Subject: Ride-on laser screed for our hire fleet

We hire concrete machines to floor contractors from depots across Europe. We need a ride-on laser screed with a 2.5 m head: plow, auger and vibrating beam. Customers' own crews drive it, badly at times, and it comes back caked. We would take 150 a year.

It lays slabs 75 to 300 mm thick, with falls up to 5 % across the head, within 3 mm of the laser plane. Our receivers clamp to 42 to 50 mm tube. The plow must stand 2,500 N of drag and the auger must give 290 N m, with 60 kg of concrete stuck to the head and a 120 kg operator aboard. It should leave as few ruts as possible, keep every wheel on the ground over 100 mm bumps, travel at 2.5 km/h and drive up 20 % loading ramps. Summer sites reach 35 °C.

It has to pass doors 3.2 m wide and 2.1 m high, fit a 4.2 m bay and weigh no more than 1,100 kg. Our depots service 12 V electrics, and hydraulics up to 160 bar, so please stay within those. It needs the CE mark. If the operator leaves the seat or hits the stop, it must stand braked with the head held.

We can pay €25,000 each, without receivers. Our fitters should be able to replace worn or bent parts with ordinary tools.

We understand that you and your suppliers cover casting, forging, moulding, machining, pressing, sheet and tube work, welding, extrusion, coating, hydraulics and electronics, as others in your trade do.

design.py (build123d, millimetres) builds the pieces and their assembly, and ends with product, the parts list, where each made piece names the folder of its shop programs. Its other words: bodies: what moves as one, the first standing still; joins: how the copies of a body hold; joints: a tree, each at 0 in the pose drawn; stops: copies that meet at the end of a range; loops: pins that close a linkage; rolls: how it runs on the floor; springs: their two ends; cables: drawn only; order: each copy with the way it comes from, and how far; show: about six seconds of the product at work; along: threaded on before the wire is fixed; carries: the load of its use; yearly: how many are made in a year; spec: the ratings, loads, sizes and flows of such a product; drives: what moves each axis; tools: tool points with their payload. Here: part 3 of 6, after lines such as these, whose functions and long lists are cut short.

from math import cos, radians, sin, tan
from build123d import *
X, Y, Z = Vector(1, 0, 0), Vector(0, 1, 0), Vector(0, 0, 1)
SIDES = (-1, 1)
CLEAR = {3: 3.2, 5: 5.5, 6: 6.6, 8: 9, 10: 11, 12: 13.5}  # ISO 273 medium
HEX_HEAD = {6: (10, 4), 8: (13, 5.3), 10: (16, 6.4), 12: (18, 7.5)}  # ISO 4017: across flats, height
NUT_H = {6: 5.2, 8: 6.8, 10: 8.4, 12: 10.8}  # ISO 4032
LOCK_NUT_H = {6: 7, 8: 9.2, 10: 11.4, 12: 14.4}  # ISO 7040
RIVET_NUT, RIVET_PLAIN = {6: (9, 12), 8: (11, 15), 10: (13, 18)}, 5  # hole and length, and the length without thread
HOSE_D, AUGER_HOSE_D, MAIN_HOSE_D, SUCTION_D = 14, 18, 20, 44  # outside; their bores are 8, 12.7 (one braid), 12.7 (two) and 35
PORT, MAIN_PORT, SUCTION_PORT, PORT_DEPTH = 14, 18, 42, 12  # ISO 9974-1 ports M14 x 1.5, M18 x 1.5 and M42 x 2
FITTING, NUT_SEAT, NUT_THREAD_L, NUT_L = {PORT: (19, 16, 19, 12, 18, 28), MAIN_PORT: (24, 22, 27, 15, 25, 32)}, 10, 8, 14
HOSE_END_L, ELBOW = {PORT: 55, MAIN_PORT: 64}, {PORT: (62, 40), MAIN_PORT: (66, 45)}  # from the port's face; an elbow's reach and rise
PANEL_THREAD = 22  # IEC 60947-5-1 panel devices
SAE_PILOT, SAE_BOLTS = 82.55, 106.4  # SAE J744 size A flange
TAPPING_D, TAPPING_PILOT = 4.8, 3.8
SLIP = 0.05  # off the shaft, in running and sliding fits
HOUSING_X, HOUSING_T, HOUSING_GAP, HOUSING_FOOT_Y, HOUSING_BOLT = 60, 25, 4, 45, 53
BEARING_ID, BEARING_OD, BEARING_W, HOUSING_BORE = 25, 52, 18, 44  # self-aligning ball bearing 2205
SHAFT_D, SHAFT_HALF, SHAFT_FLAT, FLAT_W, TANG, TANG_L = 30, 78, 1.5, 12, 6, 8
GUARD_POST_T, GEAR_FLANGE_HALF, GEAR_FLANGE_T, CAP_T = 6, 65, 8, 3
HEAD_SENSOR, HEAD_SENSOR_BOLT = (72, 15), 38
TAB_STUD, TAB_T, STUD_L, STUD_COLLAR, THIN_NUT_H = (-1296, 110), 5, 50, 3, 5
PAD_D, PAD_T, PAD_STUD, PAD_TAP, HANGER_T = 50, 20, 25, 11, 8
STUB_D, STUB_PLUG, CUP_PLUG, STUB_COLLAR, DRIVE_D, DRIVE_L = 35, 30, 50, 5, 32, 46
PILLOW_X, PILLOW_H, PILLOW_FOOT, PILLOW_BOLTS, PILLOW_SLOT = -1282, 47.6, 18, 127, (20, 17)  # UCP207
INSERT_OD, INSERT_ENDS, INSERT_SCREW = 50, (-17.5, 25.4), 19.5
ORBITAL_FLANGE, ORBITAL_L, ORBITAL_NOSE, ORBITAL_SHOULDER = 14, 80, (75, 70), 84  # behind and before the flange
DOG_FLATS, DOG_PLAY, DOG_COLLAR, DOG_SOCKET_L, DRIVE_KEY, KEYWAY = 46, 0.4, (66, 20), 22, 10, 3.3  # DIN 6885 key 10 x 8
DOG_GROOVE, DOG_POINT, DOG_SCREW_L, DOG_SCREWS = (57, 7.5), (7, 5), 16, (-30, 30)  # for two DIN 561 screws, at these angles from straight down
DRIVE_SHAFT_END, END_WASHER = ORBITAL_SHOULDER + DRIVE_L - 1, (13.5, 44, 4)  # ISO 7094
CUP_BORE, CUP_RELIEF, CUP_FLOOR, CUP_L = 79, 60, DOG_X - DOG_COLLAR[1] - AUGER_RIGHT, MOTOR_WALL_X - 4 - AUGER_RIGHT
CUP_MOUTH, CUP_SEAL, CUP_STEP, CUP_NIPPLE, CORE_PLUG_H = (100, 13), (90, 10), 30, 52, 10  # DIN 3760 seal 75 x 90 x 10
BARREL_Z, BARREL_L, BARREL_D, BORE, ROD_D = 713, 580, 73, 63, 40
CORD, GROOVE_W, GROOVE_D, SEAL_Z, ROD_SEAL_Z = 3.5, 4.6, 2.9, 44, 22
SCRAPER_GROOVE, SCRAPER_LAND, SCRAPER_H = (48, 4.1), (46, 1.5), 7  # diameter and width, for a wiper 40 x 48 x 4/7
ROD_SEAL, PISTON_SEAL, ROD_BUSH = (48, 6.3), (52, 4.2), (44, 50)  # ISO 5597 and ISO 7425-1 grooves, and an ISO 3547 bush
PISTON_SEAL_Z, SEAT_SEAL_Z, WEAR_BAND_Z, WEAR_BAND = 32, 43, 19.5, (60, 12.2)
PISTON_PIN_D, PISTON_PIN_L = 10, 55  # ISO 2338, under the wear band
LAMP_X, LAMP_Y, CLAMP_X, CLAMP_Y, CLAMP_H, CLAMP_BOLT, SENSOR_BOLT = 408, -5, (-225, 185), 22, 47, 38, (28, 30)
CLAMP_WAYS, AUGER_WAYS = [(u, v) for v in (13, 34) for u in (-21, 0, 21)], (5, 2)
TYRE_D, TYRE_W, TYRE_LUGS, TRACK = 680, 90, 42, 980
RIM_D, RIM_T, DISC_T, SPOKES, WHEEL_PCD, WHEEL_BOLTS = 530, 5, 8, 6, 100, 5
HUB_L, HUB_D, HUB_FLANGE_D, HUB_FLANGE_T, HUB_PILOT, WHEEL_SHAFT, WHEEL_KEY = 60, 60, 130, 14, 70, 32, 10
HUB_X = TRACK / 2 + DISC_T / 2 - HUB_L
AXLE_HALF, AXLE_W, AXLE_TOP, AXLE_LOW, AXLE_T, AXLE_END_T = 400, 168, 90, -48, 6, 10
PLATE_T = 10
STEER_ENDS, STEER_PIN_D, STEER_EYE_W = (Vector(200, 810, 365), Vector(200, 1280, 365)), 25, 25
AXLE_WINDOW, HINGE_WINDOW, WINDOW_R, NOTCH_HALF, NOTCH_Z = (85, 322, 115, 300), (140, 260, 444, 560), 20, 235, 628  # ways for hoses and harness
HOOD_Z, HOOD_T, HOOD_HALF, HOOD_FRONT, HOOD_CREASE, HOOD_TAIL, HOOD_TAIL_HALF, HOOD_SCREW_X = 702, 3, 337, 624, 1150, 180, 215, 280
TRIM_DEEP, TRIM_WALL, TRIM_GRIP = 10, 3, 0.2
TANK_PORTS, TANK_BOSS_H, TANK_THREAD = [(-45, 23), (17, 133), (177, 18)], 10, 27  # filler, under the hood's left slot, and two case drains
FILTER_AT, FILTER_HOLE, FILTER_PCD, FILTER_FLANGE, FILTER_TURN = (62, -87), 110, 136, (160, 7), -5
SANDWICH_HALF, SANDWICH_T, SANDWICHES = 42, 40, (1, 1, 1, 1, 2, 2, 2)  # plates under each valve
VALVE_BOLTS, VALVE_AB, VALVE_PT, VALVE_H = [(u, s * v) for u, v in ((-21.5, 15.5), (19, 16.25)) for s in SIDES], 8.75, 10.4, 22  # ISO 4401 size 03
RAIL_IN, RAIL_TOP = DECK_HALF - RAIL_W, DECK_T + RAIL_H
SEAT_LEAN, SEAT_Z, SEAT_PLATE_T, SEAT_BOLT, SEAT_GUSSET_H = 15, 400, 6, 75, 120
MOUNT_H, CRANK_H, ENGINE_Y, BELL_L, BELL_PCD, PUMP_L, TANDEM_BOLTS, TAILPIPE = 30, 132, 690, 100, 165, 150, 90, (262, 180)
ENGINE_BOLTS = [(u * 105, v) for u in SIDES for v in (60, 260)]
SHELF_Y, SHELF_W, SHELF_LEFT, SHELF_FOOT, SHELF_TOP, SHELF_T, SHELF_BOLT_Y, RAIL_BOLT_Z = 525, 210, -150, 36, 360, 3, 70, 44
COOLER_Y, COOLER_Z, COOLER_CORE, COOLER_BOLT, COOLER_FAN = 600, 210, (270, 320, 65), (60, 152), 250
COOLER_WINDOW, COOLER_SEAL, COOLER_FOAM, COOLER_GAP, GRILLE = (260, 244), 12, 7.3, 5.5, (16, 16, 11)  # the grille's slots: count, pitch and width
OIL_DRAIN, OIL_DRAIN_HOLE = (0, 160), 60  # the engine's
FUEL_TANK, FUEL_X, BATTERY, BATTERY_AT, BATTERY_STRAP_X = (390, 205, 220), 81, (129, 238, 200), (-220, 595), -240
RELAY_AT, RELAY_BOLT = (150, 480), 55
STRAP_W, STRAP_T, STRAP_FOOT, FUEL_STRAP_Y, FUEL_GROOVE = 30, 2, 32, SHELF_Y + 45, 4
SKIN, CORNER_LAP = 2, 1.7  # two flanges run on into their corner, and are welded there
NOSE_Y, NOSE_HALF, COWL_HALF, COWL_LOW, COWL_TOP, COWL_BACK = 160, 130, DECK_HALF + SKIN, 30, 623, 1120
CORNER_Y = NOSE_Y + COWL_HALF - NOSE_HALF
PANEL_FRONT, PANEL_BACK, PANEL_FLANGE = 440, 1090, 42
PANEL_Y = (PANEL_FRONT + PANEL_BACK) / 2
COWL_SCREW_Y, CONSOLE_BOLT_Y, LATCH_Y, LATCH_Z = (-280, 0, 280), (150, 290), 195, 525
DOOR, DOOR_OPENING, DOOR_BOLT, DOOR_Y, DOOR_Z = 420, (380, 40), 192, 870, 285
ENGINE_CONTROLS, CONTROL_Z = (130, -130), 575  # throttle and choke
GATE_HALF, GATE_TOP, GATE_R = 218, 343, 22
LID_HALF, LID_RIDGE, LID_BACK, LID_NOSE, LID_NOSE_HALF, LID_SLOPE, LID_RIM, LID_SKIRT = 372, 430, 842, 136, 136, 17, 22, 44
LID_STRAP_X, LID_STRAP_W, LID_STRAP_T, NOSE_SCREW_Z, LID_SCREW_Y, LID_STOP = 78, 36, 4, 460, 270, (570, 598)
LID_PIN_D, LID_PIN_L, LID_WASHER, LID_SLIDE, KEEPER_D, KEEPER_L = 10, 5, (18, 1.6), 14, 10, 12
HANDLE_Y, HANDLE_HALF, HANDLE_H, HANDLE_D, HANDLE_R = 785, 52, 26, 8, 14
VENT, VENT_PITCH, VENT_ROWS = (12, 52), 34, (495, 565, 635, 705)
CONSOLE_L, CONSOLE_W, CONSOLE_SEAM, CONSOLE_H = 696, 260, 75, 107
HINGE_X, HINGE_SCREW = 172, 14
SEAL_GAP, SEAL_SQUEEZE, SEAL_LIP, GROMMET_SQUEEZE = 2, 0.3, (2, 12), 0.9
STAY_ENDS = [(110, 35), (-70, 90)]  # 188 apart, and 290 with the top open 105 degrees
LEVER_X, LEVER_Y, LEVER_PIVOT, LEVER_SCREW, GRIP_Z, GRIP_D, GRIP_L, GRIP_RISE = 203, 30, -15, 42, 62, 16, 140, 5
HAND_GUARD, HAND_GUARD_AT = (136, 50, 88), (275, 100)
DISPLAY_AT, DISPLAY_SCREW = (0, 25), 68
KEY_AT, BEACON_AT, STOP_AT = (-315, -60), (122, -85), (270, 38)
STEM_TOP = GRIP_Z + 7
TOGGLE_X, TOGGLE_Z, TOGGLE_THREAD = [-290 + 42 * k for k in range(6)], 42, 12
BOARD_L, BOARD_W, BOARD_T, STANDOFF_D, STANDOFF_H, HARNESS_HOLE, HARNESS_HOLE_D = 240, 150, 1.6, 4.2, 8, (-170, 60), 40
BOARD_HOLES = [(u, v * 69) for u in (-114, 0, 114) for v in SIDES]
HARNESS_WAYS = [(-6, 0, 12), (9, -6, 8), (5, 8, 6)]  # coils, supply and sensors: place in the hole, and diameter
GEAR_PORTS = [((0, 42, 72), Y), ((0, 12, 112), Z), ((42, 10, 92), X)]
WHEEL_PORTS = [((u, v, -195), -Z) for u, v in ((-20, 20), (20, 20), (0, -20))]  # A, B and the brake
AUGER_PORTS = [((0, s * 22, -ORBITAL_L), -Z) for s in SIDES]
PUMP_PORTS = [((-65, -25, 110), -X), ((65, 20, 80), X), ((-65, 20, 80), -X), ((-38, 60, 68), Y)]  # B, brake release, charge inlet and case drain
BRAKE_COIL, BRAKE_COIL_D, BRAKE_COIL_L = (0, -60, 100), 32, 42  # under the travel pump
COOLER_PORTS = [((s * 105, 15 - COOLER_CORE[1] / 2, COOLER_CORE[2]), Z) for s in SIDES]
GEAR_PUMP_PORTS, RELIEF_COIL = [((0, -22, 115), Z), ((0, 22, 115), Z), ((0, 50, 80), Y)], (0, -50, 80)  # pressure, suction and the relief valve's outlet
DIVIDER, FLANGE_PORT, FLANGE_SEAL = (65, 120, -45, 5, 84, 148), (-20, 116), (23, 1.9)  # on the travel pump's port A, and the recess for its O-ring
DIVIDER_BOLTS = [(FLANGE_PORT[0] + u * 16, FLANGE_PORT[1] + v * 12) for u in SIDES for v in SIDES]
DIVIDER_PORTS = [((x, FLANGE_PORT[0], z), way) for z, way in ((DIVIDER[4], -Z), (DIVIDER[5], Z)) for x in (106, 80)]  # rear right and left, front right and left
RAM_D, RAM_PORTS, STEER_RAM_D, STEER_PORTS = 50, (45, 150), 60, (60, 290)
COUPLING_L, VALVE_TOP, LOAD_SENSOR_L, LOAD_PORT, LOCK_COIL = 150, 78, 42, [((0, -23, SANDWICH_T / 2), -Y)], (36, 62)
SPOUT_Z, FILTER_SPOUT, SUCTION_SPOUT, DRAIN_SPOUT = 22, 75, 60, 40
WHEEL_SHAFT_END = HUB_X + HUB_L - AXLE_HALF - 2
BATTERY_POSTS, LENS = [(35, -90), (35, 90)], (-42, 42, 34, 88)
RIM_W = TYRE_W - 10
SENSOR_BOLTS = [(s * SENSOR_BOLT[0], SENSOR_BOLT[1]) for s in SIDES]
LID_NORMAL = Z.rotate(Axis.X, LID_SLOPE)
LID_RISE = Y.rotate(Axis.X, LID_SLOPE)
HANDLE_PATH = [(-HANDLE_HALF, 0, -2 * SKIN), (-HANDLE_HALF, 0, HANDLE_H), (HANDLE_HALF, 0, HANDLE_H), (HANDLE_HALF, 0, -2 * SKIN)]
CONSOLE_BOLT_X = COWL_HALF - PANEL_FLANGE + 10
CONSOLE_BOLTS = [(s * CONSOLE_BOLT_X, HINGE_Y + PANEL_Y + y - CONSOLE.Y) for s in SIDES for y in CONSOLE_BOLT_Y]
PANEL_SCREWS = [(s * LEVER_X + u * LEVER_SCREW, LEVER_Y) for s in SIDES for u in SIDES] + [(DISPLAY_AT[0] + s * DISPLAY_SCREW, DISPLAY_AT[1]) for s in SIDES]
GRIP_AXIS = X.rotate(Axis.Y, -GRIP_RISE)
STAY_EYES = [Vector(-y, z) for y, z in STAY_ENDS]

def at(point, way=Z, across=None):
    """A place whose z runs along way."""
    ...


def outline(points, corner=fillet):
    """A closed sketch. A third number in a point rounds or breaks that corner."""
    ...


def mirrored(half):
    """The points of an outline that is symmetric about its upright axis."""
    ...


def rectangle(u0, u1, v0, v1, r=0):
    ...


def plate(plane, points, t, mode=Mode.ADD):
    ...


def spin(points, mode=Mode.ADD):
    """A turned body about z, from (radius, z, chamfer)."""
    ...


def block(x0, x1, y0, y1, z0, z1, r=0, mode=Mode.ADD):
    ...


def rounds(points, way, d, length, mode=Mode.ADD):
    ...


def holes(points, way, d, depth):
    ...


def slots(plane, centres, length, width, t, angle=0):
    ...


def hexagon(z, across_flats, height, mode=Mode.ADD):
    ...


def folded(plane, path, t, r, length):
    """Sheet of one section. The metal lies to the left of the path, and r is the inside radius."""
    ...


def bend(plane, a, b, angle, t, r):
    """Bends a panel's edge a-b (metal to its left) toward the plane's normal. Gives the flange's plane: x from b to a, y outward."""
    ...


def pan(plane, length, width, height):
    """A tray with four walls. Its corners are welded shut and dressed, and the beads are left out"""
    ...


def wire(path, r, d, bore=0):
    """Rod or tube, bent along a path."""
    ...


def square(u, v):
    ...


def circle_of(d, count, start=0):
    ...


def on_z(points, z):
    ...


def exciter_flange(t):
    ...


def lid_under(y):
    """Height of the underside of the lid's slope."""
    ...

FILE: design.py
def make_cowl_prow():
    """The nose, two facets and their returns. The gate lets the hood's tail and the hoses swing."""
    setback = 2 * SKIN * tan(radians(22.5))
    nose, facet = NOSE_HALF - setback, (COWL_HALF - NOSE_HALF) / cos(radians(45)) - 2 * setback
    gate, back = (GATE_HALF - NOSE_HALF) / cos(radians(45)) - setback, PANEL_FRONT - CORNER_Y - setback
    high, corner, end = lid_under(NOSE_Y) - 8, lid_under(CORNER_Y) - 8, COWL_TOP - 6
    face = Plane((0, NOSE_Y, 0), x_dir=-X, z_dir=Y)
    with BuildPart() as prow:
        plate(face, rectangle(0, nose, GATE_TOP, high), SKIN)
        slant = bend(face, (nose, GATE_TOP), (nose, high), 45, SKIN, SKIN)  # x runs down from the nose's top
        plate(slant, [(0, 0), (high - GATE_TOP, 0), (high - GATE_TOP, gate, GATE_R), (high - COWL_LOW, gate), (high - COWL_LOW, facet), (high - corner, facet)], SKIN)
        side = bend(slant, (high - COWL_LOW, facet), (high - corner, facet), 45, SKIN, SKIN)
        plate(side, [(0, 0), (corner - COWL_LOW, 0), (corner - COWL_LOW, back), (corner - end, back)], SKIN)
        holes([(-LID_STRAP_X, NOSE_Y, NOSE_SCREW_Z)], Y, CLEAR[6], SKIN)
        mirror(about=Plane.YZ)
    return prow.part


def side_panel(s):
    """A side of the cowl, about the middle of its outer face, with z from the deck's underside."""
    half = (PANEL_BACK - PANEL_FRONT) / 2
    folded(Plane.XZ.offset(-half), [(0, COWL_LOW), (0, COWL_TOP), (-s * PANEL_FLANGE, COWL_TOP)][::s], SKIN, SKIN, 2 * half)
    holes([(0, y, RAIL_BOLT_Z) for y in COWL_SCREW_Y], X * -s, CLEAR[8], SKIN)
    holes([(s * (CONSOLE_BOLT_X - COWL_HALF), y, COWL_TOP) for y in CONSOLE_BOLT_Y], -Z, CLEAR[6], SKIN)


def door_opening(face):
    """For a service door, about the middle of a plane on the panel's inner face"""
    half, r = DOOR_OPENING[0] / 2, DOOR_OPENING[1]
    plate(face, rectangle(-half, half, -half, half, r), SKIN, Mode.SUBTRACT)
    holes([face.from_local_coords(p) for p in square(DOOR_BOLT, DOOR_BOLT)], face.z_dir, RIVET_NUT[6][0], SKIN)


def make_cowl_side():
    """The right side. It is shut but for the grille, through which the oil cooler draws outside air"""
    count, pitch, width = GRILLE
    with BuildPart() as side:
        side_panel(1)
        slots(Plane.YZ.offset(-SKIN), [(COOLER_Y - PANEL_Y + pitch * (k - (count - 1) / 2), COOLER_Z) for k in range(count)], COOLER_WINDOW[1], width, SKIN, 90)
    return side.part


def make_door_side():
    """The cowl's left side. Its door opens on the oil filter, the starter and a spark plug."""
    with BuildPart() as side:
        side_panel(-1)
        door_opening(Plane((SKIN, DOOR_Y - PANEL_Y, DOOR_Z), x_dir=Y, z_dir=-X))
        holes([(0, -LATCH_Y, LATCH_Z)], X, RIVET_NUT[6][0], SKIN)
    return side.part


def make_cowl_back():
    """Its door opens on the air cleaner and the engine's fan screen."""
    with BuildPart() as back:
        folded(Plane.XY.offset(RAIL_TOP + 2), mirrored([(COWL_HALF, PANEL_BACK), (COWL_HALF, COWL_BACK)]), SKIN, SKIN, COWL_TOP - RAIL_TOP - 2)
        door_opening(Plane((0, COWL_BACK - SKIN, DOOR_Z), x_dir=X, z_dir=Y))
        holes([(x, COWL_BACK, CONTROL_Z) for x in ENGINE_CONTROLS], -Y, PANEL_THREAD + 0.3, SKIN)
    return back.part


def make_service_door():
    """The engine breathes through the one in the back, and warm air leaves by the one in the side"""
    with BuildPart() as door:
        block(-DOOR / 2, DOOR / 2, -DOOR / 2, DOOR / 2, 0, SKIN, 15)
        slots(Plane.XY, [(x, s * 88) for x in range(-160, 161, 20) for s in SIDES], 160, GRILLE[2], SKIN, 90)
        holes(on_z(square(DOOR_BOLT, DOOR_BOLT), 0), Z, CLEAR[6], SKIN)
    return door.part


def make_lid():
    half, run = LID_HALF - 2 * SKIN, 1 / cos(radians(LID_SLOPE))
    nose, facet = (LID_RIDGE - LID_NOSE) * run, half - LID_NOSE_HALF
    corner, rim, lean = nose - facet * run, LID_RIM - 2 * SKIN, tan(radians(LID_SLOPE))
    top = Plane((0, 0, COWL_TOP + SKIN), x_dir=-X, z_dir=-Z)
    with BuildPart() as lid:
        plate(top, rectangle(0, half, LID_RIDGE, LID_BACK), SKIN)
        plate(bend(top, (half, LID_RIDGE + SKIN), (half, LID_BACK), 90, SKIN, SKIN), rectangle(0, LID_BACK - LID_RIDGE - SKIN, 0, LID_SKIRT - 2 * SKIN), SKIN)
        slope = bend(top, (0, LID_RIDGE), (half, LID_RIDGE), LID_SLOPE, SKIN, SKIN)  # x runs in from the side, y down the slope
        plate(slope, [(0, 0), (half, 0), (half, nose), (facet, nose), (0, corner)], SKIN)
        relief = Vector(facet, nose - corner).normalized() * SKIN
        for a, b in ((Vector(half, nose), Vector(facet + SKIN, nose)), (Vector(facet, nose) - relief, Vector(0, corner) + relief)):
            plate(bend(slope, a, b, 90, SKIN, SKIN), rectangle(0, (b - a).length, 0, rim), SKIN)
        plate(bend(slope, (0, corner - SKIN), (0, SKIN), 90, SKIN, SKIN), [(0, 0), (corner - 2 * SKIN, 0), (corner - 2 * SKIN, rim), (rim * lean, rim)], SKIN)
        holes([Vector(-LID_STRAP_X, LID_SCREW_Y, lid_under(LID_SCREW_Y))], LID_NORMAL, CLEAR[6], SKIN)
        holes([(-LID_HALF, *LID_STOP)], X, CLEAR[6], SKIN)
        mirror(about=Plane.YZ)
        vents = [(VENT_PITCH * (k - (16 - row % 2) / 2), y) for row, y in enumerate(VENT_ROWS) for k in range(17 - row % 2)]
        slots(Plane.XY.offset(COWL_TOP), vents, VENT[1], VENT[0], SKIN, 90)
        holes([(s * HANDLE_HALF, HANDLE_Y, COWL_TOP) for s in SIDES], Z, HANDLE_D + 0.2, SKIN)
    return lid.part


def make_lid_strap():
    """Inside the nose. The lid's headed pin slides down the slope into its keyhole, where the lid's weight and latch keep it"""
    y, end = NOSE_Y + SKIN, LID_SCREW_Y + LID_SLIDE + 18
    top = Plane((0, LID_SCREW_Y, lid_under(LID_SCREW_Y)), x_dir=LID_RISE, z_dir=-LID_NORMAL)
    with BuildPart() as band:
        folded(Plane.YZ.offset(-LID_STRAP_W / 2), [(end, lid_under(end)), (y, lid_under(y)), (y, NOSE_SCREW_Z - 16)], LID_STRAP_T, LID_STRAP_T, LID_STRAP_W)
        holes([(0, y, NOSE_SCREW_Z)], Y, CLEAR[6], LID_STRAP_T)
        slots(top, [(LID_SLIDE / 2, 0)], LID_SLIDE + LID_PIN_D + 0.6, LID_PIN_D + 0.6, LID_STRAP_T)
        holes([top.origin + LID_RISE * LID_SLIDE], -LID_NORMAL, LID_WASHER[0] + 1.5, LID_STRAP_T)
    return band.part


def make_lid_handle():
    with BuildPart() as handle:
        wire(HANDLE_PATH, HANDLE_R, HANDLE_D)
    return handle.part


# ---- Console ----

def console_screws(z, stay):
    holes([(s * HINGE_X, -CONSOLE_W / 2, z) for s in SIDES], Y, TAPPING_PILOT, SKIN)
    holes([(0, CONSOLE_W / 2, z)], -Y, TAPPING_PILOT, SKIN)
    holes([(CONSOLE_L / 2, *stay)], -X, CLEAR[6], SKIN)

def make_console_box():
    with BuildPart() as box:
        pan(Plane.XY, CONSOLE_L, CONSOLE_W, CONSOLE_SEAM - SEAL_GAP / 2)
        console_screws(CONSOLE_SEAM - HINGE_SCREW, STAY_ENDS[0])
        holes(on_z(CONSOLE_BOLTS, 0), Z, CLEAR[6], SKIN)
        holes(on_z(BOARD_HOLES, 0), Z, STANDOFF_D, SKIN)
        holes([(*HARNESS_HOLE, 0)], Z, HARNESS_HOLE_D, SKIN)
        holes([(x, CONSOLE_W / 2, TOGGLE_Z) for x in TOGGLE_X], -Y, TOGGLE_THREAD + 0.3, SKIN)
        holes([(STOP_AT[0], CONSOLE_W / 2, STOP_AT[1])], -Y, PANEL_THREAD + 0.3, SKIN)
    return box.part


def make_console_top():
    with BuildPart() as top:
        pan(Plane((0, 0, CONSOLE_H), x_dir=X, z_dir=-Z), CONSOLE_L, CONSOLE_W, CONSOLE_H - CONSOLE_SEAM - SEAL_GAP / 2)
        console_screws(CONSOLE_SEAM + HINGE_SCREW, STAY_ENDS[1])
        holes([(s * LEVER_X, LEVER_Y, CONSOLE_H) for s in SIDES], -Z, 52, SKIN)
        holes(on_z([KEY_AT, BEACON_AT], CONSOLE_H), -Z, PANEL_THREAD + 0.3, SKIN)
        holes(on_z(PANEL_SCREWS, CONSOLE_H), -Z, TAPPING_PILOT, SKIN)
        block(DISPLAY_AT[0] - 59, DISPLAY_AT[0] + 59, DISPLAY_AT[1] - 41, DISPLAY_AT[1] + 41, CONSOLE_H - SKIN, CONSOLE_H, 3, Mode.SUBTRACT)
    return top.part


def make_hand_guard():
    """An upright plate. Its top and sides are folded toward the operator"""
    length, width, height = HAND_GUARD
    face, u, v = Plane((0, -width / 2, 0), x_dir=-X, z_dir=Y), length / 2 - 2 * SKIN, height - 2 * SKIN
    corners = [(u, 0), (u, v), (-u, v), (-u, 0)]
    with BuildPart() as guard:
        plate(face, corners, SKIN)
        for a, b, span in zip(corners, corners[1:], ((-CORNER_LAP, v), (-CORNER_LAP, 2 * u + CORNER_LAP), (0, v + CORNER_LAP))):
            plate(bend(face, a, b, 90, SKIN, SKIN), rectangle(*span, 0, width - 2 * SKIN), SKIN)
    return guard.part


def make_lever_grip():
    """Screws onto the lever's stem at z = 0, and a set screw in its short end locks it."""
    with BuildPart() as grip:
        spin([(0, -10), (GRIP_D / 2, -10, 1.5), (GRIP_D / 2, GRIP_L - 10, 2), (0, GRIP_L - 10)])
        holes([GRIP_AXIS * -10], GRIP_AXIS, 8, 20)
        holes([(0, 0, -10)], Z, 5, 10)
    return grip.part


def make_controller_board():
    with BuildPart() as board:
        block(-BOARD_L / 2, BOARD_L / 2, -BOARD_W / 2, BOARD_W / 2, 0, BOARD_T)
        holes(on_z(BOARD_HOLES, 0), Z, CLEAR[3], BOARD_T)
    return board.part


# ---- Standard parts ----

def chamfered_hexagon(flats, height):
    hexagon(0, flats, height)
    spin([(0, 0), (flats / 2, 0), (0.6 * flats, flats / 14), (0.6 * flats, height - flats / 14), (flats / 2, height), (0, height)], Mode.INTERSECT)


def shank(d, length):
    spin([(0, 0), (d / 2, 0), (d / 2, -length, min(0.6, d / 8)), (0, -length)])


def make_bolt(d, length):
    with BuildPart() as bolt:
        chamfered_hexagon(*HEX_HEAD[d])
        shank(d, length)
    return bolt.part


def make_nut(d):
    with BuildPart() as nut:
        chamfered_hexagon(HEX_HEAD[d][0], NUT_H[d])
        Hole(d / 2)
    return nut.part


def make_thin_nut():
    with BuildPart() as nut:
        chamfered_hexagon(HEX_HEAD[10][0], THIN_NUT_H)
        Hole(5)
    return nut.part


def make_weld_stud():
    with BuildPart() as stud:
        spin([(0, 0), (6.5, 0), (6.5, STUD_COLLAR, 1), (5, STUD_COLLAR), (5, STUD_L, 0.6), (0, STUD_L)])
    return stud.part


def make_lock_nut(d):
    flats = HEX_HEAD[d][0]
    with BuildPart() as nut:
        chamfered_hexagon(flats, NUT_H[d])
        spin([(0, NUT_H[d]), (0.47 * flats, NUT_H[d]), (0.4 * flats, LOCK_NUT_H[d]), (0, LOCK_NUT_H[d])])
        Hole(d / 2)
    return nut.part


def make_rivet_nut(d):
    """Flush with the wall at z = 0. Its thin head and its upset collar are left out"""
    hole, length = RIVET_NUT[d]
    with BuildPart() as nut:
        spin(rectangle(d / 2, hole / 2, -length, 0))
        holes([(0, 0, 0)], -Z, CLEAR[d], RIVET_PLAIN)
    return nut.part


def make_bobbin(height):
    """Rubber, bonded between a tapped plate at z = 0 and a plate with a stud."""
    with BuildPart() as bobbin:
        spin([(0, 0), (PAD_D / 2, 0), (PAD_D / 2, height), (5, height), (5, height + PAD_STUD, 0.6), (0, height + PAD_STUD)])
        holes([(0, 0, 0)], Z, 10, PAD_TAP)
    return bobbin.part


def make_ring(bore, outside, t):
    """Washers, spacers, buffers and bearing rings."""
    with BuildPart() as ring:
        spin(rectangle(bore / 2, outside / 2, 0, t))
    return ring.part


def make_valve_screw(length):
    with BuildPart() as screw:
        spin([(0, 0), (4.25, 0), (4.25, 5, 0.4), (0, 5)])
        shank(5, length)
        holes([(0, 0, 5)], -Z, 4.3, 2.7)
    return screw.part


def make_round_head(d, length, head_d, head_h):
    """Button and pan head screws."""
    with BuildPart() as screw:
        spin([(0, 0), (head_d / 2, 0), (head_d / 2, 0.3 * head_h), (0.38 * head_d, 0.75 * head_h), (0.24 * head_d, head_h), (0, head_h)])
        shank(d, length)
        holes([(0, 0, head_h)], -Z, 0.65 * d, 0.6 * head_h)
    return screw.part


def make_set_screw(length, d=8):
    with BuildPart() as screw:
        shank(d, length)
        holes([(0, 0, 0)], -Z, 0.54 * d, 0.49 * d)
    return screw.part


def make_dog_screw():
    point_d, point = DOG_POINT
    with BuildPart() as screw:
        chamfered_hexagon(13, 7)
        shank(10, DOG_SCREW_L - point)
        rounds([(0, 0, -DOG_SCREW_L)], Z, point_d, point)
    return screw.part


def make_o_ring(bore, cord=CORD):
    with BuildPart() as ring:
        Torus((bore + cord) / 2, cord / 2)
    return ring.part


def make_piston_pin():
    with BuildPart() as pin:
        spin([(0, 0), (PISTON_PIN_D / 2, 0, 1), (PISTON_PIN_D / 2, PISTON_PIN_L, 1), (0, PISTON_PIN_L)])
    return pin.part


def make_wear_band():
    floor_d, width = WEAR_BAND[0], WEAR_BAND[1] - 0.2
    with BuildPart() as band:
        spin(rectangle(floor_d / 2, (BORE - SLIP) / 2, -width / 2, width / 2))
        block(0, BORE, -1.5, 1.5, -width, width, mode=Mode.SUBTRACT)
    return band.part


def make_scraper():
    """Its foot snaps into the groove, and its lip stands out of the gland's face at z = 0."""
    r, (groove_d, groove_w), (land_d, land) = ROD_D / 2, SCRAPER_GROOVE, SCRAPER_LAND
    foot, heel = land + 0.05, land + groove_w - 0.05
    with BuildPart() as ring:
        spin([(r - 0.3, heel - SCRAPER_H), (r + 0.5, heel - SCRAPER_H), (land_d / 2 - 0.2, foot - 1), (land_d / 2 - 0.2, foot), (groove_d / 2 + 0.1, foot), (groove_d / 2 + 0.1, heel),
              (r + 0.5, heel), (r + 0.5, foot)])
    return ring.part


def make_cup_seal():
    """z = 0 is its outer face. The lip points outward, so that grease can leave and grout can't enter."""
    r, (outside, width) = ORBITAL_NOSE[0] / 2, CUP_SEAL
    with BuildPart() as seal:
        spin([(outside / 2 + 0.15, 0), (outside / 2 + 0.15, -width), (r + 0.6, -width), (r + 0.6, -5), (r - 0.4, -2), (r + 1, -0.5), (r + 2.5, -0.5), (r + 2.5, 2 - width),
              (outside / 2 - 2, 2 - width), (outside / 2 - 2, 0)])
    return seal.part


def make_core_plug():
    with BuildPart() as plug:
        rounds([(0, 0, 0)], Z, CUP_RELIEF + 0.1, CORE_PLUG_H)
        holes([(0, 0, 0)], Z, CUP_RELIEF - 3, CORE_PLUG_H - 1.5)
    return plug.part


def make_rod_seal():
    """A U-cup, with its lips toward the oil at +z."""
    inner, outer, half = ROD_D / 2, ROD_SEAL[0] / 2, ROD_SEAL[1] / 2 - 0.3
    with BuildPart() as seal:
        spin([(inner + 0.1, -half), (outer - 0.1, -half), (outer + 0.3, half), (outer - 1, half), (outer - 1.7, 0), (inner + 1.7, 0), (inner + 1, half), (inner - 0.4, half)])
    return seal.part


def make_piston_seal():
    floor, half = PISTON_SEAL[0] / 2, PISTON_SEAL[1] / 2 - 0.1
    with BuildPart() as seal:
        spin(rectangle(floor - 0.3, BORE / 2 + 0.4, -half, half, 0.8))
    return seal.part


def make_eye_bolt():
    with BuildPart() as eye:
        rounds([(0, 0, 0)], Z, 20, 7)
        with Locations(at((0, 0, 20), Y)):
            Torus(14, 4)
        shank(8, 13)
    return eye.part


def make_grease_nipple():
    with BuildPart() as nipple:
        hexagon(0, 7, 4)
        spin([(0, 4), (2.2, 4), (2.2, 7), (3.2, 9), (2.2, 11), (0, 11)])
        shank(6, 6)
    return nipple.part


# ---- Bearing units, motors and cylinders ----

def make_pillow_block():
    with BuildPart() as housing:
        block(-83.5, 83.5, -PILLOW_H, PILLOW_FOOT - PILLOW_H, -24, 24)
        plate(Plane.XY.offset(-13), mirrored([(49, -PILLOW_H), (44, 0)]), 24)
        spin([(0, -15), (45, -15), (45, 13, 4), (0, 13)])
        holes([(0, 0, -15)], Z, INSERT_OD + 0.1, 28)
        slots(Plane.XZ.offset(PILLOW_H - PILLOW_FOOT), [(s * PILLOW_BOLTS / 2, 0) for s in SIDES], *PILLOW_SLOT, PILLOW_FOOT)
    return housing.part


def oval_flange(z, t, centres, width, hole):
    plate(Plane.XY.offset(z), [(centres / 2 + 34, 0, 14), (0, width / 2 + 7, width / 2), (-centres / 2 - 34, 0, 14), (0, -width / 2 - 7, width / 2)], t)
    holes([(s * centres / 2, 0, z) for s in SIDES], Z, hole, t)


def make_bearing_ring():
    """The pillow block's inner ring, with its collar for a set screw."""
    with BuildPart() as ring:
        spin(rectangle(STUB_D / 2, INSERT_OD / 2, *INSERT_ENDS, 0.5))
        holes([(0, 0, INSERT_SCREW)], X, 8, INSERT_OD)
    return ring.part


def ports(places, d=PORT):
    """Hose ports: (mouth, the way out)."""
    for mouth, way in places:
        holes([mouth], -way, d, PORT_DEPTH)


def keyed_shaft(d, collar_d, shoulder, end, key_w, start=-20):
    spin([(0, start), (collar_d / 2, start), (collar_d / 2, shoulder), (d / 2 - 0.01, shoulder), (d / 2 - 0.01, end, 1), (0, end)])
    block(0, d / 2 + 3, 0.01 - key_w / 2, key_w / 2 - 0.01, shoulder + 5, end - 5)


def make_wheel_motor():
    """Orbital motor with its own wheel bearings and a spring-applied brake"""
    with BuildPart() as motor:
        block(-54, 54, -54, 54, -16, 0, 14)
        spin([(0, -150), (53, -150, 2), (53, -95, 2), (48, -95), (48, -85), (56, -85, 2), (56, -35, 6), (41, -30), (41, 0), (SAE_PILOT / 2, 0), (SAE_PILOT / 2, 10), (32, 10), (32, 30, 3), (0, 30)])
        block(-48, 48, -48, 52, -195, -150, 16)
        holes([(0, 0, -21)], Z, 42.1, 51)
        holes(on_z(circle_of(SAE_BOLTS, 4, 45), 0), -Z, 12, 16)
        ports(WHEEL_PORTS)
    return motor.part


def make_wheel_shaft():
    with BuildPart() as shaft:
        keyed_shaft(WHEEL_SHAFT, 42, HUB_X - AXLE_HALF, WHEEL_SHAFT_END, WHEEL_KEY)
        holes([(0, 0, WHEEL_SHAFT_END)], -Z, 12, 24)
    return shaft.part


def make_auger_motor():
    """Its flange is set back, and the nose holds taper roller bearings"""
    nose_d, nose = ORBITAL_NOSE
    with BuildPart() as motor:
        oval_flange(-ORBITAL_FLANGE, ORBITAL_FLANGE, SAE_BOLTS, 96, CLEAR[12])
        spin([(0, -ORBITAL_L), (46, -ORBITAL_L, 3), (46, -50, 1), (45, -50), (45, 0), (SAE_PILOT / 2, 0), (SAE_PILOT / 2, 8), (nose_d / 2, 8), (nose_d / 2, nose, 3), (0, nose)])
        holes(on_z(circle_of(SAE_BOLTS, 2), -ORBITAL_FLANGE), -Z, 28, ORBITAL_L)  # room for the bolts' heads
        holes([(0, 0, nose)], -Z, 40.1, 51)
        ports(AUGER_PORTS, MAIN_PORT)
    return motor.part


def make_auger_motor_shaft():
    with BuildPart() as shaft:
        keyed_shaft(DRIVE_D, 40, ORBITAL_SHOULDER, DRIVE_SHAFT_END, DRIVE_KEY, start=ORBITAL_NOSE[1] - 50)
        holes([(0, 0, DRIVE_SHAFT_END)], -Z, 12, 24)
    return shaft.part


def make_vibrator_motor():
    with BuildPart() as motor:
        exciter_flange(GEAR_FLANGE_T)
        rounds([(0, 0, -5)], Z, HOUSING_BORE - 0.1, 5)
        rounds([(0, 0, 0)], Z, 56, 30)
        block(-42, 42, -42, 42, 30, 56, 8)
        block(-41, 41, -42, 42, 56, 100, 12)
        block(-42, 42, -38, 38, 80, 112, 10)
        for z in (36, 88):
            block(-44, 41, -44, 40, z, z + 6, 10)  # flanges of the front and rear covers
        rounds([(0, -42, 68)], -Y, 22, 5)
        rounds(on_z(square(29, 26), 112), Z, 13, 5)
        holes([(0, 0, -5)], Z, 12.1, 26)
        ports(GEAR_PORTS)
    return motor.part


def make_vibrator_motor_shaft():
    end = SHAFT_HALF - HOUSING_X - HOUSING_T
    with BuildPart() as shaft:
        rounds([(0, 0, end + 0.5)], Z, 12, 20 - end)
        block(-5, 5, 0.03 - TANG / 2, TANG / 2 - 0.03, end - TANG_L + 1, end + 0.5)
    return shaft.part


def ram_barrel(d, rod, eye, start, end, stations):
    """A welded cylinder: x is its pin, z runs toward the rod, and the ports look toward +y."""
    eye_d, eye_w, hole = eye
    rounds([(-eye_w / 2, 0, 0)], X, eye_d, eye_w)
    block(-12, 12, -12, 12, 0, start)
    spin([(0, start), (d / 2, start, 4), (d / 2, end, 2), (0, end)])
    rounds([(0, 0, z) for z in stations], Y, 24, d / 2 + 8)
    holes([(-eye_w / 2, 0, 0)], X, hole, eye_w)
    holes([(0, 0, end)], -Z, rod + 0.1, end - start - 8)
    ports([((0, d / 2 + 8, z), Y) for z in stations])


def ram_rod(rod, length, eye):
    eye_d, eye_w, hole = eye
    rounds([(-eye_w / 2, 0, 0)], X, eye_d, eye_w)
    rounds([(0, 0, 0)], Z, rod, length)
    holes([(-eye_w, 0, 0)], X, hole, 2 * eye_w)


def make_short_ram(eye):
    with BuildPart() as barrel:
        ram_barrel(RAM_D, 20, eye, 26, 172, RAM_PORTS)
    return barrel.part


def make_short_ram_rod(eye):
    with BuildPart() as rod:
        ram_rod(20, 170, eye)
    return rod.part


def make_steering_ram():
    with BuildPart() as barrel:
        ram_barrel(STEER_RAM_D, 24, (50, STEER_EYE_W, STEER_PIN_D + SLIP), 32, 316, STEER_PORTS)
    return barrel.part


def make_steering_ram_rod():
    with BuildPart() as rod:
        ram_rod(24, 305, (50, STEER_EYE_W, STEER_PIN_D + SLIP))
    return rod.part


def make_tyre():
    """The tyre maker cures it onto the blasted and primed rim, so it takes the rim's shape and is bonded all round."""
    r, half, seat = TYRE_D / 2, TYRE_W / 2, RIM_D / 2 + 0.05
    with BuildPart() as tyre:
        section = outline([(seat, -RIM_W / 2), (r - 40, -half, 20), (r, 4 - half, 24), (r, half - 4, 24), (r - 40, half, 20), (seat, RIM_W / 2)])
        revolve(Plane.XZ * section, Axis.Z)
        for s in SIDES:
            gap = outline([(r + 2, -5 * s), (r - 13, -5 * s), (r - 13, 22 * s), (r - 30, 36 * s), (r - 48, (half + 1) * s), (r + 2, (half + 1) * s)])
            lug_gap = extrude(Plane.XZ * gap, 8, both=True, mode=Mode.PRIVATE)
            with PolarLocations(0, TYRE_LUGS, start_angle=90 * s / TYRE_LUGS):
                add(lug_gap, mode=Mode.SUBTRACT)
    return tyre.part


# ---- Hydraulic fittings ----

def make_port_adapter(port):
    """Screws into a port by itself. The hose's swivel nut goes onto its cone, so that the hose needn't turn and an elbow can be aimed."""
    flats, thread, _, tube, *_ = FITTING[port]
    with BuildPart() as adapter:
        hexagon(0, flats, NUT_SEAT - 2)
        shank(port, 10)
        rounds([(0, 0, 0)], Z, thread, NUT_SEAT + NUT_THREAD_L)
        holes([(0, 0, -10)], Z, tube - 4, 10 + NUT_SEAT + NUT_THREAD_L)
    return adapter.part


def swivel_nut(port):
    _, thread, flats, *_ = FITTING[port]
    hexagon(NUT_SEAT, flats, NUT_L)
    holes([(0, 0, NUT_SEAT)], Z, thread, NUT_THREAD_L)


def make_hose_end(port):
    *_, tube, ferrule_d, ferrule = FITTING[port]
    start, end = NUT_SEAT + NUT_L, HOSE_END_L[port]
    with BuildPart() as fitting:
        swivel_nut(port)
        spin([(0, start), (tube / 2, start), (tube / 2, end - ferrule), (ferrule_d / 2, end - ferrule, 1), (ferrule_d / 2, end, 1), (0, end)])
        holes([(0, 0, 0)], Z, tube - 4, end)
    return fitting.part


def make_hose_elbow(port):
    (reach, rise), (*_, tube, ferrule_d, ferrule), start = ELBOW[port], FITTING[port], NUT_SEAT + NUT_L - 1
    with BuildPart() as elbow:
        swivel_nut(port)
        wire([(0, 0, start), (0, 0, rise), (reach - ferrule, 0, rise)], rise - start - 1, tube)
        rounds([(reach - ferrule, 0, rise)], X, ferrule_d, ferrule)
    return elbow.part


def make_hose_clamp(wide=()):
    """wide: the ways that take the larger hose."""
    with BuildPart() as clamp:
        block(-46, 46, -15, 15, 0, CLAMP_H, 5)
        for k, (u, v) in enumerate(CLAMP_WAYS):
            holes([(u, -15, v)], Y, (AUGER_HOSE_D if k in wide else HOSE_D) + 1, 30)
        holes([(s * CLAMP_BOLT, 0, 0) for s in SIDES], Z, CLEAR[6], CLAMP_H)
    return clamp.part


def make_gallery_plug():
    with BuildPart() as plug:
        hexagon(0, 22, 6)
        shank(MAIN_PORT, 10)
    return plug.part


def make_valve(coils=SIDES):
    with BuildPart() as valve:
        block(-34, 34, -23, 23, 0, 47, 3)
        for s in coils:
            rounds([(0, 0, 25)], X * s, 43, 102)
            block(s * 62 - 14, s * 62 + 14, -14, 14, 40, VALVE_TOP, 3)
        holes(on_z(VALVE_BOLTS, 0), Z, CLEAR[5], VALVE_H)
        holes(on_z(VALVE_BOLTS, VALVE_H), Z, 9.5, 40)
    return valve.part


def make_sandwich(cartridges, d, length, sensed=False):
    """A plate between manifold and valve, with a cartridge in the ends that are listed"""
    with BuildPart() as body:
        block(-SANDWICH_HALF, SANDWICH_HALF, -23, 23, 0, SANDWICH_T, 3)
        for s in cartridges:
            rounds([(s * SANDWICH_HALF, 0, SANDWICH_T / 2)], X * s, d, length)
        holes(on_z(VALVE_BOLTS, 0), Z, CLEAR[5], SANDWICH_T)
        if sensed:
            ports(LOAD_PORT)
    return body.part


def make_load_sensor():
    with BuildPart() as sensor:
        hexagon(0, 22, 8)
        spin([(0, 8), (10.5, 8), (10.5, 30, 1), (6, 30), (6, LOAD_SENSOR_L), (0, LOAD_SENSOR_L)])
        shank(PORT, 10)
    return sensor.part


def make_filler():
    with BuildPart() as filler:
        spin([(0, 0), (20, 0), (20, 12), (36, 12, 2), (36, 38, 6), (0, 38)])
        shank(TANK_THREAD, 12)
    return filler.part


def make_drain_plug():
    with BuildPart() as plug:
        hexagon(0, 32, 10)
        shank(TANK_THREAD, 12)
    return plug.part


def tank_elbow(thread, spout_d, spout_l, inner_l):
    """Screws into a boss, and its tube ends under the oil's level"""
    rounds([(0, 0, 0)], Z, thread + 12, SPOUT_Z + spout_d / 2)
    rounds([(0, 0, SPOUT_Z)], X, spout_d - 2, spout_l)
    shank(thread, 12)
    rounds([(0, 0, -12)], -Z, thread - 3, inner_l)


def make_drain_elbow():
    with BuildPart() as head:
        tank_elbow(TANK_THREAD, MAIN_HOSE_D, DRAIN_SPOUT, 100)
    return head.part


def make_return_filter():
    flange_d, flange = FILTER_FLANGE
    with BuildPart() as head:
        spin([(0, -160), (45, -160, 8), (45, 0), (flange_d / 2, 0), (flange_d / 2, flange), (48, flange), (48, 38, 4), (0, 38)])
        rounds([(0, 0, SPOUT_Z)], X, 28, FILTER_SPOUT)
        holes(on_z(circle_of(FILTER_PCD, 4, 45), 0), Z, CLEAR[8], flange)
    return head.part


def make_suction_strainer():
    with BuildPart() as head:
        tank_elbow(SUCTION_PORT, SUCTION_D - 4, SUCTION_SPOUT, 175)
    return head.part


# ---- Power unit ----

def make_engine():
    """An air-cooled vee twin. The shaft leaves at y = 0 toward the pumps."""
    with BuildPart() as engine:
        block(-128, 128, 35, 285, -CRANK_H, 32 - CRANK_H, 15)
        plate(Plane.XZ.offset(-290), mirrored([(100, 15 - CRANK_H, 15), (125, 0, 40), (70, 105, 25)]), 280)
        rounds([(0, 0, 0)], Y, 190, 12)
        rounds([(0, 0, 0)], -Y, 25.4, 48)
        block(0, 15.5, -45, -12, -3.15, 3.15)
        for s in SIDES:
            bank = Plane((0, 150 + 15 * s, 0), x_dir=Y, z_dir=(s, 0, 1))
            plate(bank.offset(90), rectangle(-48, 48, -48, 48, 20), 130)
            for k in range(6):
                plate(bank.offset(125 + 14 * k), rectangle(-70, 70, -62, 62, 20), 5)
            plate(bank.offset(215), rectangle(-55, 55, -42, 42, 18), 35)
        rounds([(0, 290, 20)], Y, 330, 70)  # fan shroud
        rounds([(0, 360, 20)], Y, 210, 18)
        block(-105, 105, 110, 340, 190, 280, 45)  # air cleaner
        block(-35, 35, 160, 250, 100, 190, 10)
        rounds([(-150, 120, -60)], Y, 76, 175)  # starter
        rounds([(-110, 70, -70)], -X, 70, 85)  # oil filter
        rounds([(-50, 28, 80)], Z, 24, 210)  # oil filler and dipstick, under the lid
        rounds([(-50, 28, 290)], Z, 40, 18)
        rounds([(*OIL_DRAIN, -CRANK_H)], -Z, 20, 10)  # drain plug
        rounds([(*TAILPIPE, -40)], Z, 96, 290)  # silencer
        rounds([(150, TAILPIPE[1], 135)], X, 34, 100)
        rounds([(*TAILPIPE, -40)], -Z, 34, 160)
        holes(on_z(ENGINE_BOLTS, -CRANK_H), Z, 10, PAD_STUD + 3)
        holes([(u, 0, v) for u, v in circle_of(BELL_PCD, 4, 45)], Y, 10, 18)
    return engine.part


def make_bell_housing():
    with BuildPart() as bell:
        spin([(60, 0), (95, 0), (95, 12), (68, 12), (62, BELL_L - 22), (68, BELL_L - 22), (68, BELL_L), (SAE_PILOT / 2 + 0.05, BELL_L), (SAE_PILOT / 2 + 0.05, BELL_L - 22), (55, BELL_L - 26)])
        holes(on_z(circle_of(BELL_PCD, 4, 45), 0), Z, CLEAR[10], 12)
        holes(on_z(circle_of(SAE_BOLTS, 2), BELL_L), -Z, 12, 19)
    return bell.part


def make_jaw_coupling():
    with BuildPart() as coupling:
        spin([(12.7, 10), (28, 10, 1), (28, 38), (33, 38), (33, 60), (28, 60), (28, 88, 1), (9.5, 88), (9.5, 56), (0, 56), (0, 48), (12.7, 48)])
        block(0, 15.8, -3.2, 3.2, 10, 48, mode=Mode.SUBTRACT)
        block(0, 11.8, -2.4, 2.4, 56, 88, mode=Mode.SUBTRACT)
    return coupling.part


def make_travel_pump():
    with BuildPart() as pump:
        oval_flange(0, 14, SAE_BOLTS, 96, CLEAR[12])
        spin([(0, -44), (9.5, -44), (9.5, -6), (SAE_PILOT / 2, -6), (SAE_PILOT / 2, 0), (40, 0), (40, 57), (0, 57)])
        block(0, 11.5, -2.35, 2.35, -41, -14)
        block(-65, 65, -60, 60, 57, PUMP_L, 18)
        block(-30, 30, 60, 85, 65, 135, 5)
        rounds([(-70, 78, 100)], X, 32, 140)  # its two control coils
        rounds([BRAKE_COIL], -Y, BRAKE_COIL_D, BRAKE_COIL_L)
        holes(on_z(circle_of(TANDEM_BOLTS, 2), PUMP_L), -Z, 10, 18)
        holes([(DIVIDER[0], y, z) for y, z in DIVIDER_BOLTS], -X, 8, 17)
        ports([*PUMP_PORTS, ((DIVIDER[0], *FLANGE_PORT), X)])
    return pump.part


def make_flow_divider():
    with BuildPart() as divider:
        block(*DIVIDER, 3)
        holes([(DIVIDER[0], y, z) for y, z in DIVIDER_BOLTS], X, CLEAR[8], DIVIDER[1] - DIVIDER[0])
        ports([*DIVIDER_PORTS, ((DIVIDER[0], *FLANGE_PORT), -X)])
        holes([(DIVIDER[0], *FLANGE_PORT)], X, *FLANGE_SEAL)
    return divider.part


def make_gear_pump():
    with BuildPart() as pump:
        oval_flange(0, 10, TANDEM_BOLTS, 70, CLEAR[10])
        rounds([(0, 0, 0)], Z, 60, 45)
        block(-42, 42, -50, 50, 45, 115, 14)
        rounds([RELIEF_COIL], -Y, 36, 42)
        ports(GEAR_PUMP_PORTS[::2], MAIN_PORT)
        ports(GEAR_PUMP_PORTS[1:2], SUCTION_PORT)
    return pump.part


def make_oil_cooler():
    """The fan draws through the core, from z = 0."""
    (height, width, core), fan = COOLER_CORE, COOLER_FAN / 2
    with BuildPart() as cooler:
        block(-height / 2, height / 2, -width / 2, width / 2, 0, core, 6)
        spin([(0, core), (fan, core), (fan - 2, core + 35), (fan - 6, core + 35), (fan - 6, core + 10), (40, core + 10), (40, core + 47, 4), (0, core + 47)])
        for k in range(-11, 12):
            block(10 * k - 2, 10 * k + 2, -COOLER_WINDOW[0] / 2, COOLER_WINDOW[0] / 2, 0, 12, mode=Mode.SUBTRACT)
        holes(on_z(square(*COOLER_BOLT), 0), Z, 6, 12)
        ports(COOLER_PORTS, MAIN_PORT)
    return cooler.part


def make_cooler_seal():
    """Foam round the shelf's window, which keeps the bay's air from the core. The cowl's side squeezes it from 8 to 5.5, and it is drawn part of the way there"""
    v, u = [size / 2 for size in COOLER_WINDOW]
    with BuildPart() as seal:
        block(-u - COOLER_SEAL, u + COOLER_SEAL, -v - COOLER_SEAL, v + COOLER_SEAL, 0, COOLER_FOAM, 10)
        block(-u, u, -v, v, 0, COOLER_FOAM, 10, Mode.SUBTRACT)
    return seal.part


def make_fuel_tank():
    length, width, height = FUEL_TANK
    with BuildPart() as tank:
        Box(length, width, height, align=(Align.CENTER, Align.CENTER, Align.MIN))
        fillet(tank.edges(), 22)
        groove_plane = Plane.XZ.offset(SHELF_Y - FUEL_STRAP_Y - STRAP_W / 2 - 0.5)
        plate(groove_plane, rectangle(-length, length, 0, height), STRAP_W + 1, Mode.SUBTRACT)
        plate(groove_plane, rectangle(FUEL_GROOVE - length / 2, length / 2 - FUEL_GROOVE, 0, height - FUEL_GROOVE, 18), STRAP_W + 1)
        rounds([(-120, -35, height)], Z, 50, 12)
        rounds([(-120, -35, height + 12)], Z, 72, 22)
    return tank.part


def make_battery():
    width, length, height = BATTERY
    with BuildPart() as battery:
        Box(width, length, height, align=(Align.CENTER, Align.CENTER, Align.MIN))
        chamfer(battery.edges(), 3)
        rounds(on_z(BATTERY_POSTS, height), Z, 17, 20)
    return battery.part


def make_relay_box():
    with BuildPart() as box:
        block(-15, 15, -RELAY_BOLT - 12, RELAY_BOLT + 12, 0, 4, 5)
        block(-35, 35, -42, 42, 0, 60, 6)
        holes([(0, s * RELAY_BOLT, 0) for s in SIDES], Z, CLEAR[6], 4)
    return box.part


def make_seat():
    with BuildPart() as seat:
        plate(Plane.YZ.offset(-210), [(-170, 0, 20), (195, 0, 50), (210, 250, 22), (158, 250, 22), (130, 58, 50), (-170, 72, 35)], 420)
        plate(Plane.XZ.offset(-220), mirrored([(210, 0, 25), (210, 120, 80), (165, 255, 50)]), 400, Mode.INTERSECT)
        holes(on_z(square(SEAT_BOLT, SEAT_BOLT), 0), Z, 8, 18)
    return seat.part


# ---- Lamps, sensors and controls ----

def make_lamp():
    with BuildPart() as lamp:
        block(-16, 16, -26, 28, 0, 4, 4)
        block(-16, 16, 20, 28, 4, 32)
        plate(Plane.XZ.offset(-30), rectangle(-48, 48, 28, 94, 8), 30)
        for k in range(-4, 5):
            block(10 * k - 1.5, 10 * k + 1.5, 30, 46, 34, 88)
        plate(Plane.XZ.offset(-5), rectangle(*LENS, 5), 5, Mode.SUBTRACT)
        holes([(0, -14, 0)], Z, CLEAR[8], 4)
    return lamp.part


def make_lamp_lens():
    with BuildPart() as lens:
        plate(Plane.XZ.offset(-5), rectangle(*LENS, 5), 5)
        with Locations([at((20 * (u - 1.5), 0, 61 + 17 * v), Y) for u in range(4) for v in (-1, 0, 1)]):
            Cone(7.5, 3, 4, align=(Align.CENTER, Align.CENTER, Align.MIN), mode=Mode.SUBTRACT)
    return lens.part


def make_frame_inclinometer():
    with BuildPart() as sensor:
        block(-42, 42, -45, 40, 0, 4, 3)
        block(-42, 42, -45, 20, 4, 82, 3)
        block(-16, 16, -49, -45, 14, 46)
        rounds([(0, -49, 30)], -Y, 16, 16)
        holes(on_z(SENSOR_BOLTS, 0), Z, CLEAR[6], 4)
    return sensor.part


def make_head_inclinometer():
    with BuildPart() as sensor:
        block(-46, 46, -14, 14, 0, 4, 5)
        block(-30, 30, -22, 22, 0, 20, 3)
        holes([(s * HEAD_SENSOR_BOLT, 0, 0) for s in SIDES], Z, CLEAR[6], 4)
    return sensor.part


def make_panel_part(head):
    """A switch, lamp or socket for a 22 mm hole, from the profile of its head."""
    with BuildPart() as part:
        spin([(0, -38), (9.5, -38), (9.5, -14), (PANEL_THREAD / 2, -14), (PANEL_THREAD / 2, 0), *head, (0, head[-1][1])])
    return part.part

def make_panel_nut(d, flats, height):
    with BuildPart() as nut:
        hexagon(0, flats, height)
        Hole(d / 2)
    return nut.part


def make_toggle():
    with BuildPart() as toggle:
        block(-8, 8, -14, 14, -22, -SKIN, 2)
        spin([(0, -SKIN), (TOGGLE_THREAD / 2, -SKIN), (TOGGLE_THREAD / 2, 9), (2, 9), (3, 27, 1.5), (0, 27)])
    return toggle.part


def make_joystick():
    with BuildPart() as base:
        block(-51, 51, -32, 32, 0, 5, 8)
        spin([(0, -55), (25, -55), (25, 5), (28, 5), (22, 14), (0, 14)])
        with Locations((0, 0, LEVER_PIVOT)):
            Sphere(12.1, mode=Mode.SUBTRACT)
        spin([(0, LEVER_PIVOT), (5, LEVER_PIVOT), (17, 14), (0, 14)], Mode.SUBTRACT)
        holes([(s * LEVER_SCREW, 0, 0) for s in SIDES], Z, 5.2, 5)
    return base.part


def make_joystick_stem():
    with BuildPart() as stem:
        with Locations((0, 0, LEVER_PIVOT)):
            Sphere(12)
        rounds([(0, 0, LEVER_PIVOT)], Z, 8, STEM_TOP - LEVER_PIVOT)
    return stem.part


def make_display():
    with BuildPart() as display:
        block(-76, 76, -48, 48, 0, 5, 5)
        block(-58, 58, -40, 40, -22, 0, 3)
        block(-55, 55, -36, 36, 4, 5, 1, Mode.SUBTRACT)
        holes([(s * DISPLAY_SCREW, 0, 0) for s in SIDES], Z, 5.2, 5)
    return display.part


def make_console_fitting(width, knuckle):
    """A hinge or a catch across the console's seam."""
    with BuildPart() as fitting:
        block(-width / 2, width / 2, -22, 22, 0, 2, 2)
        rounds([(-width / 2, 0, knuckle / 2 + 0.5)], X, knuckle, width)
        holes([(0, s * HINGE_SCREW, 0) for s in SIDES], Z, 5.2, 2)
    return fitting.part


def make_grommet(hole, t, lip=4, bead=None):
    """bead: the lip that is pushed through, where it is narrower."""
    r, bead = hole / 2, bead or lip
    with BuildPart() as grommet:
        spin([(r - 4, -3), (r + bead, -3, 1), (r + bead, 0), (r, 0), (r, t), (r + lip, t), (r + lip, t + 3, 1), (r - 4, t + 3)])
    return grommet.part


def make_harness_grommet():
    """It is squeezed in its hole, and its web seals on each of the three leads."""
    with BuildPart() as grommet:
        add(make_grommet(HARNESS_HOLE_D + 2 * GROMMET_SQUEEZE, SKIN, lip=3))
        rounds([(0, 0, -3)], Z, HARNESS_HOLE_D - 2, SKIN + 6)
        for u, v, d in HARNESS_WAYS:
            holes([(u, v, -3)], Z, d, SKIN + 6)
    return grommet.part


def make_console_seal():
    """A T section: its web is squeezed between the two rims, and its lips lie inside both walls"""
    (lip, height), web = SEAL_LIP, SEAL_GAP + 2 * SEAL_SQUEEZE
    with BuildPart() as seal:
        for inset, t, mode in ((0.3, web, Mode.ADD), (SKIN, height, Mode.ADD), (SKIN + lip, height, Mode.SUBTRACT)):
            u, v = CONSOLE_L / 2 - inset, CONSOLE_W / 2 - inset
            block(-u, u, -v, v, -t / 2, t / 2, 2, mode)
    return seal.part


def make_console_stay():
    """Telescopic, and drawn shut. z = 0 lies on the console's wall"""
    low, high = STAY_EYES
    with BuildPart() as stay:
        with BuildSketch(Plane.XY.offset(4)):
            SlotCenterPoint((low + high) / 2, high, 14)
        extrude(amount=7)
        rounds([low, high], Z, 12, 4)
        holes([low, high], Z, 6, 11)
    return stay.part


def make_lid_latch():
    """As it sits, stretched over its keeper."""
    stand, keeper = LID_HALF - COWL_HALF, LID_STOP[1] - LATCH_Z
    with BuildPart() as latch:
        block(-14, 14, -20, 20, 0, 4, 4)
        plate(Plane.YZ.offset(-12), [(11, 0), (22, 0), (45, stand), (keeper + 11, stand), (keeper + 11, 36, 6), (55, 42), (36, 62, 4), (26, 58, 4), (28, 36), (11, 16, 5)], 24)
        holes([(0, 0, 0)], Z, CLEAR[6], 4)
        holes([(0, keeper, stand)], Z, KEEPER_D - 0.4, KEEPER_L + 1)
    return latch.part


def make_latch_keeper():
    with BuildPart() as keeper:
        spin([(0, 0), (KEEPER_D / 2, 0), (KEEPER_D / 2, KEEPER_L, 2), (0, KEEPER_L)])
        shank(6, 11)
    return keeper.part


def make_lid_stop():
    with BuildPart() as stop:
        spin([(0, 0), (21, 0), (21, 10), (14, 20, 3), (0, 20)])
        shank(6, 11)
    return stop.part


# ---- Push-on edge trim ----

def make_edge_trim(length, t=HOOD_T):
    """Along x, on an edge at y = 0."""
    with BuildPart() as trim:
        end = Plane.YZ.offset(-length / 2)
        plate(end, rectangle(-TRIM_WALL, TRIM_DEEP, -TRIM_WALL, t + TRIM_WALL, 2.5), length)
        plate(end, rectangle(0, TRIM_DEEP, TRIM_GRIP, t - TRIM_GRIP), length, Mode.SUBTRACT)
    return trim.part


def make_window_trim(window):
    """Lines a bulkhead's opening, so that hoses and harness don't chafe on it"""
    u0, u1, v0, v1 = window
    jaw = TRIM_WALL + TRIM_GRIP
    with BuildPart() as trim:
        for grow, z, t, mode in ((6, -TRIM_WALL, jaw, Mode.ADD), (0, 0, PLATE_T, Mode.ADD), (6, PLATE_T - TRIM_GRIP, jaw, Mode.ADD),
                                 (-TRIM_WALL, -TRIM_WALL, PLATE_T + 2 * TRIM_WALL, Mode.SUBTRACT)):
            block(u0 - grow, u1 + grow, v0 - grow, v1 + grow, z, z + t, WINDOW_R + grow, mode)
    return trim.part
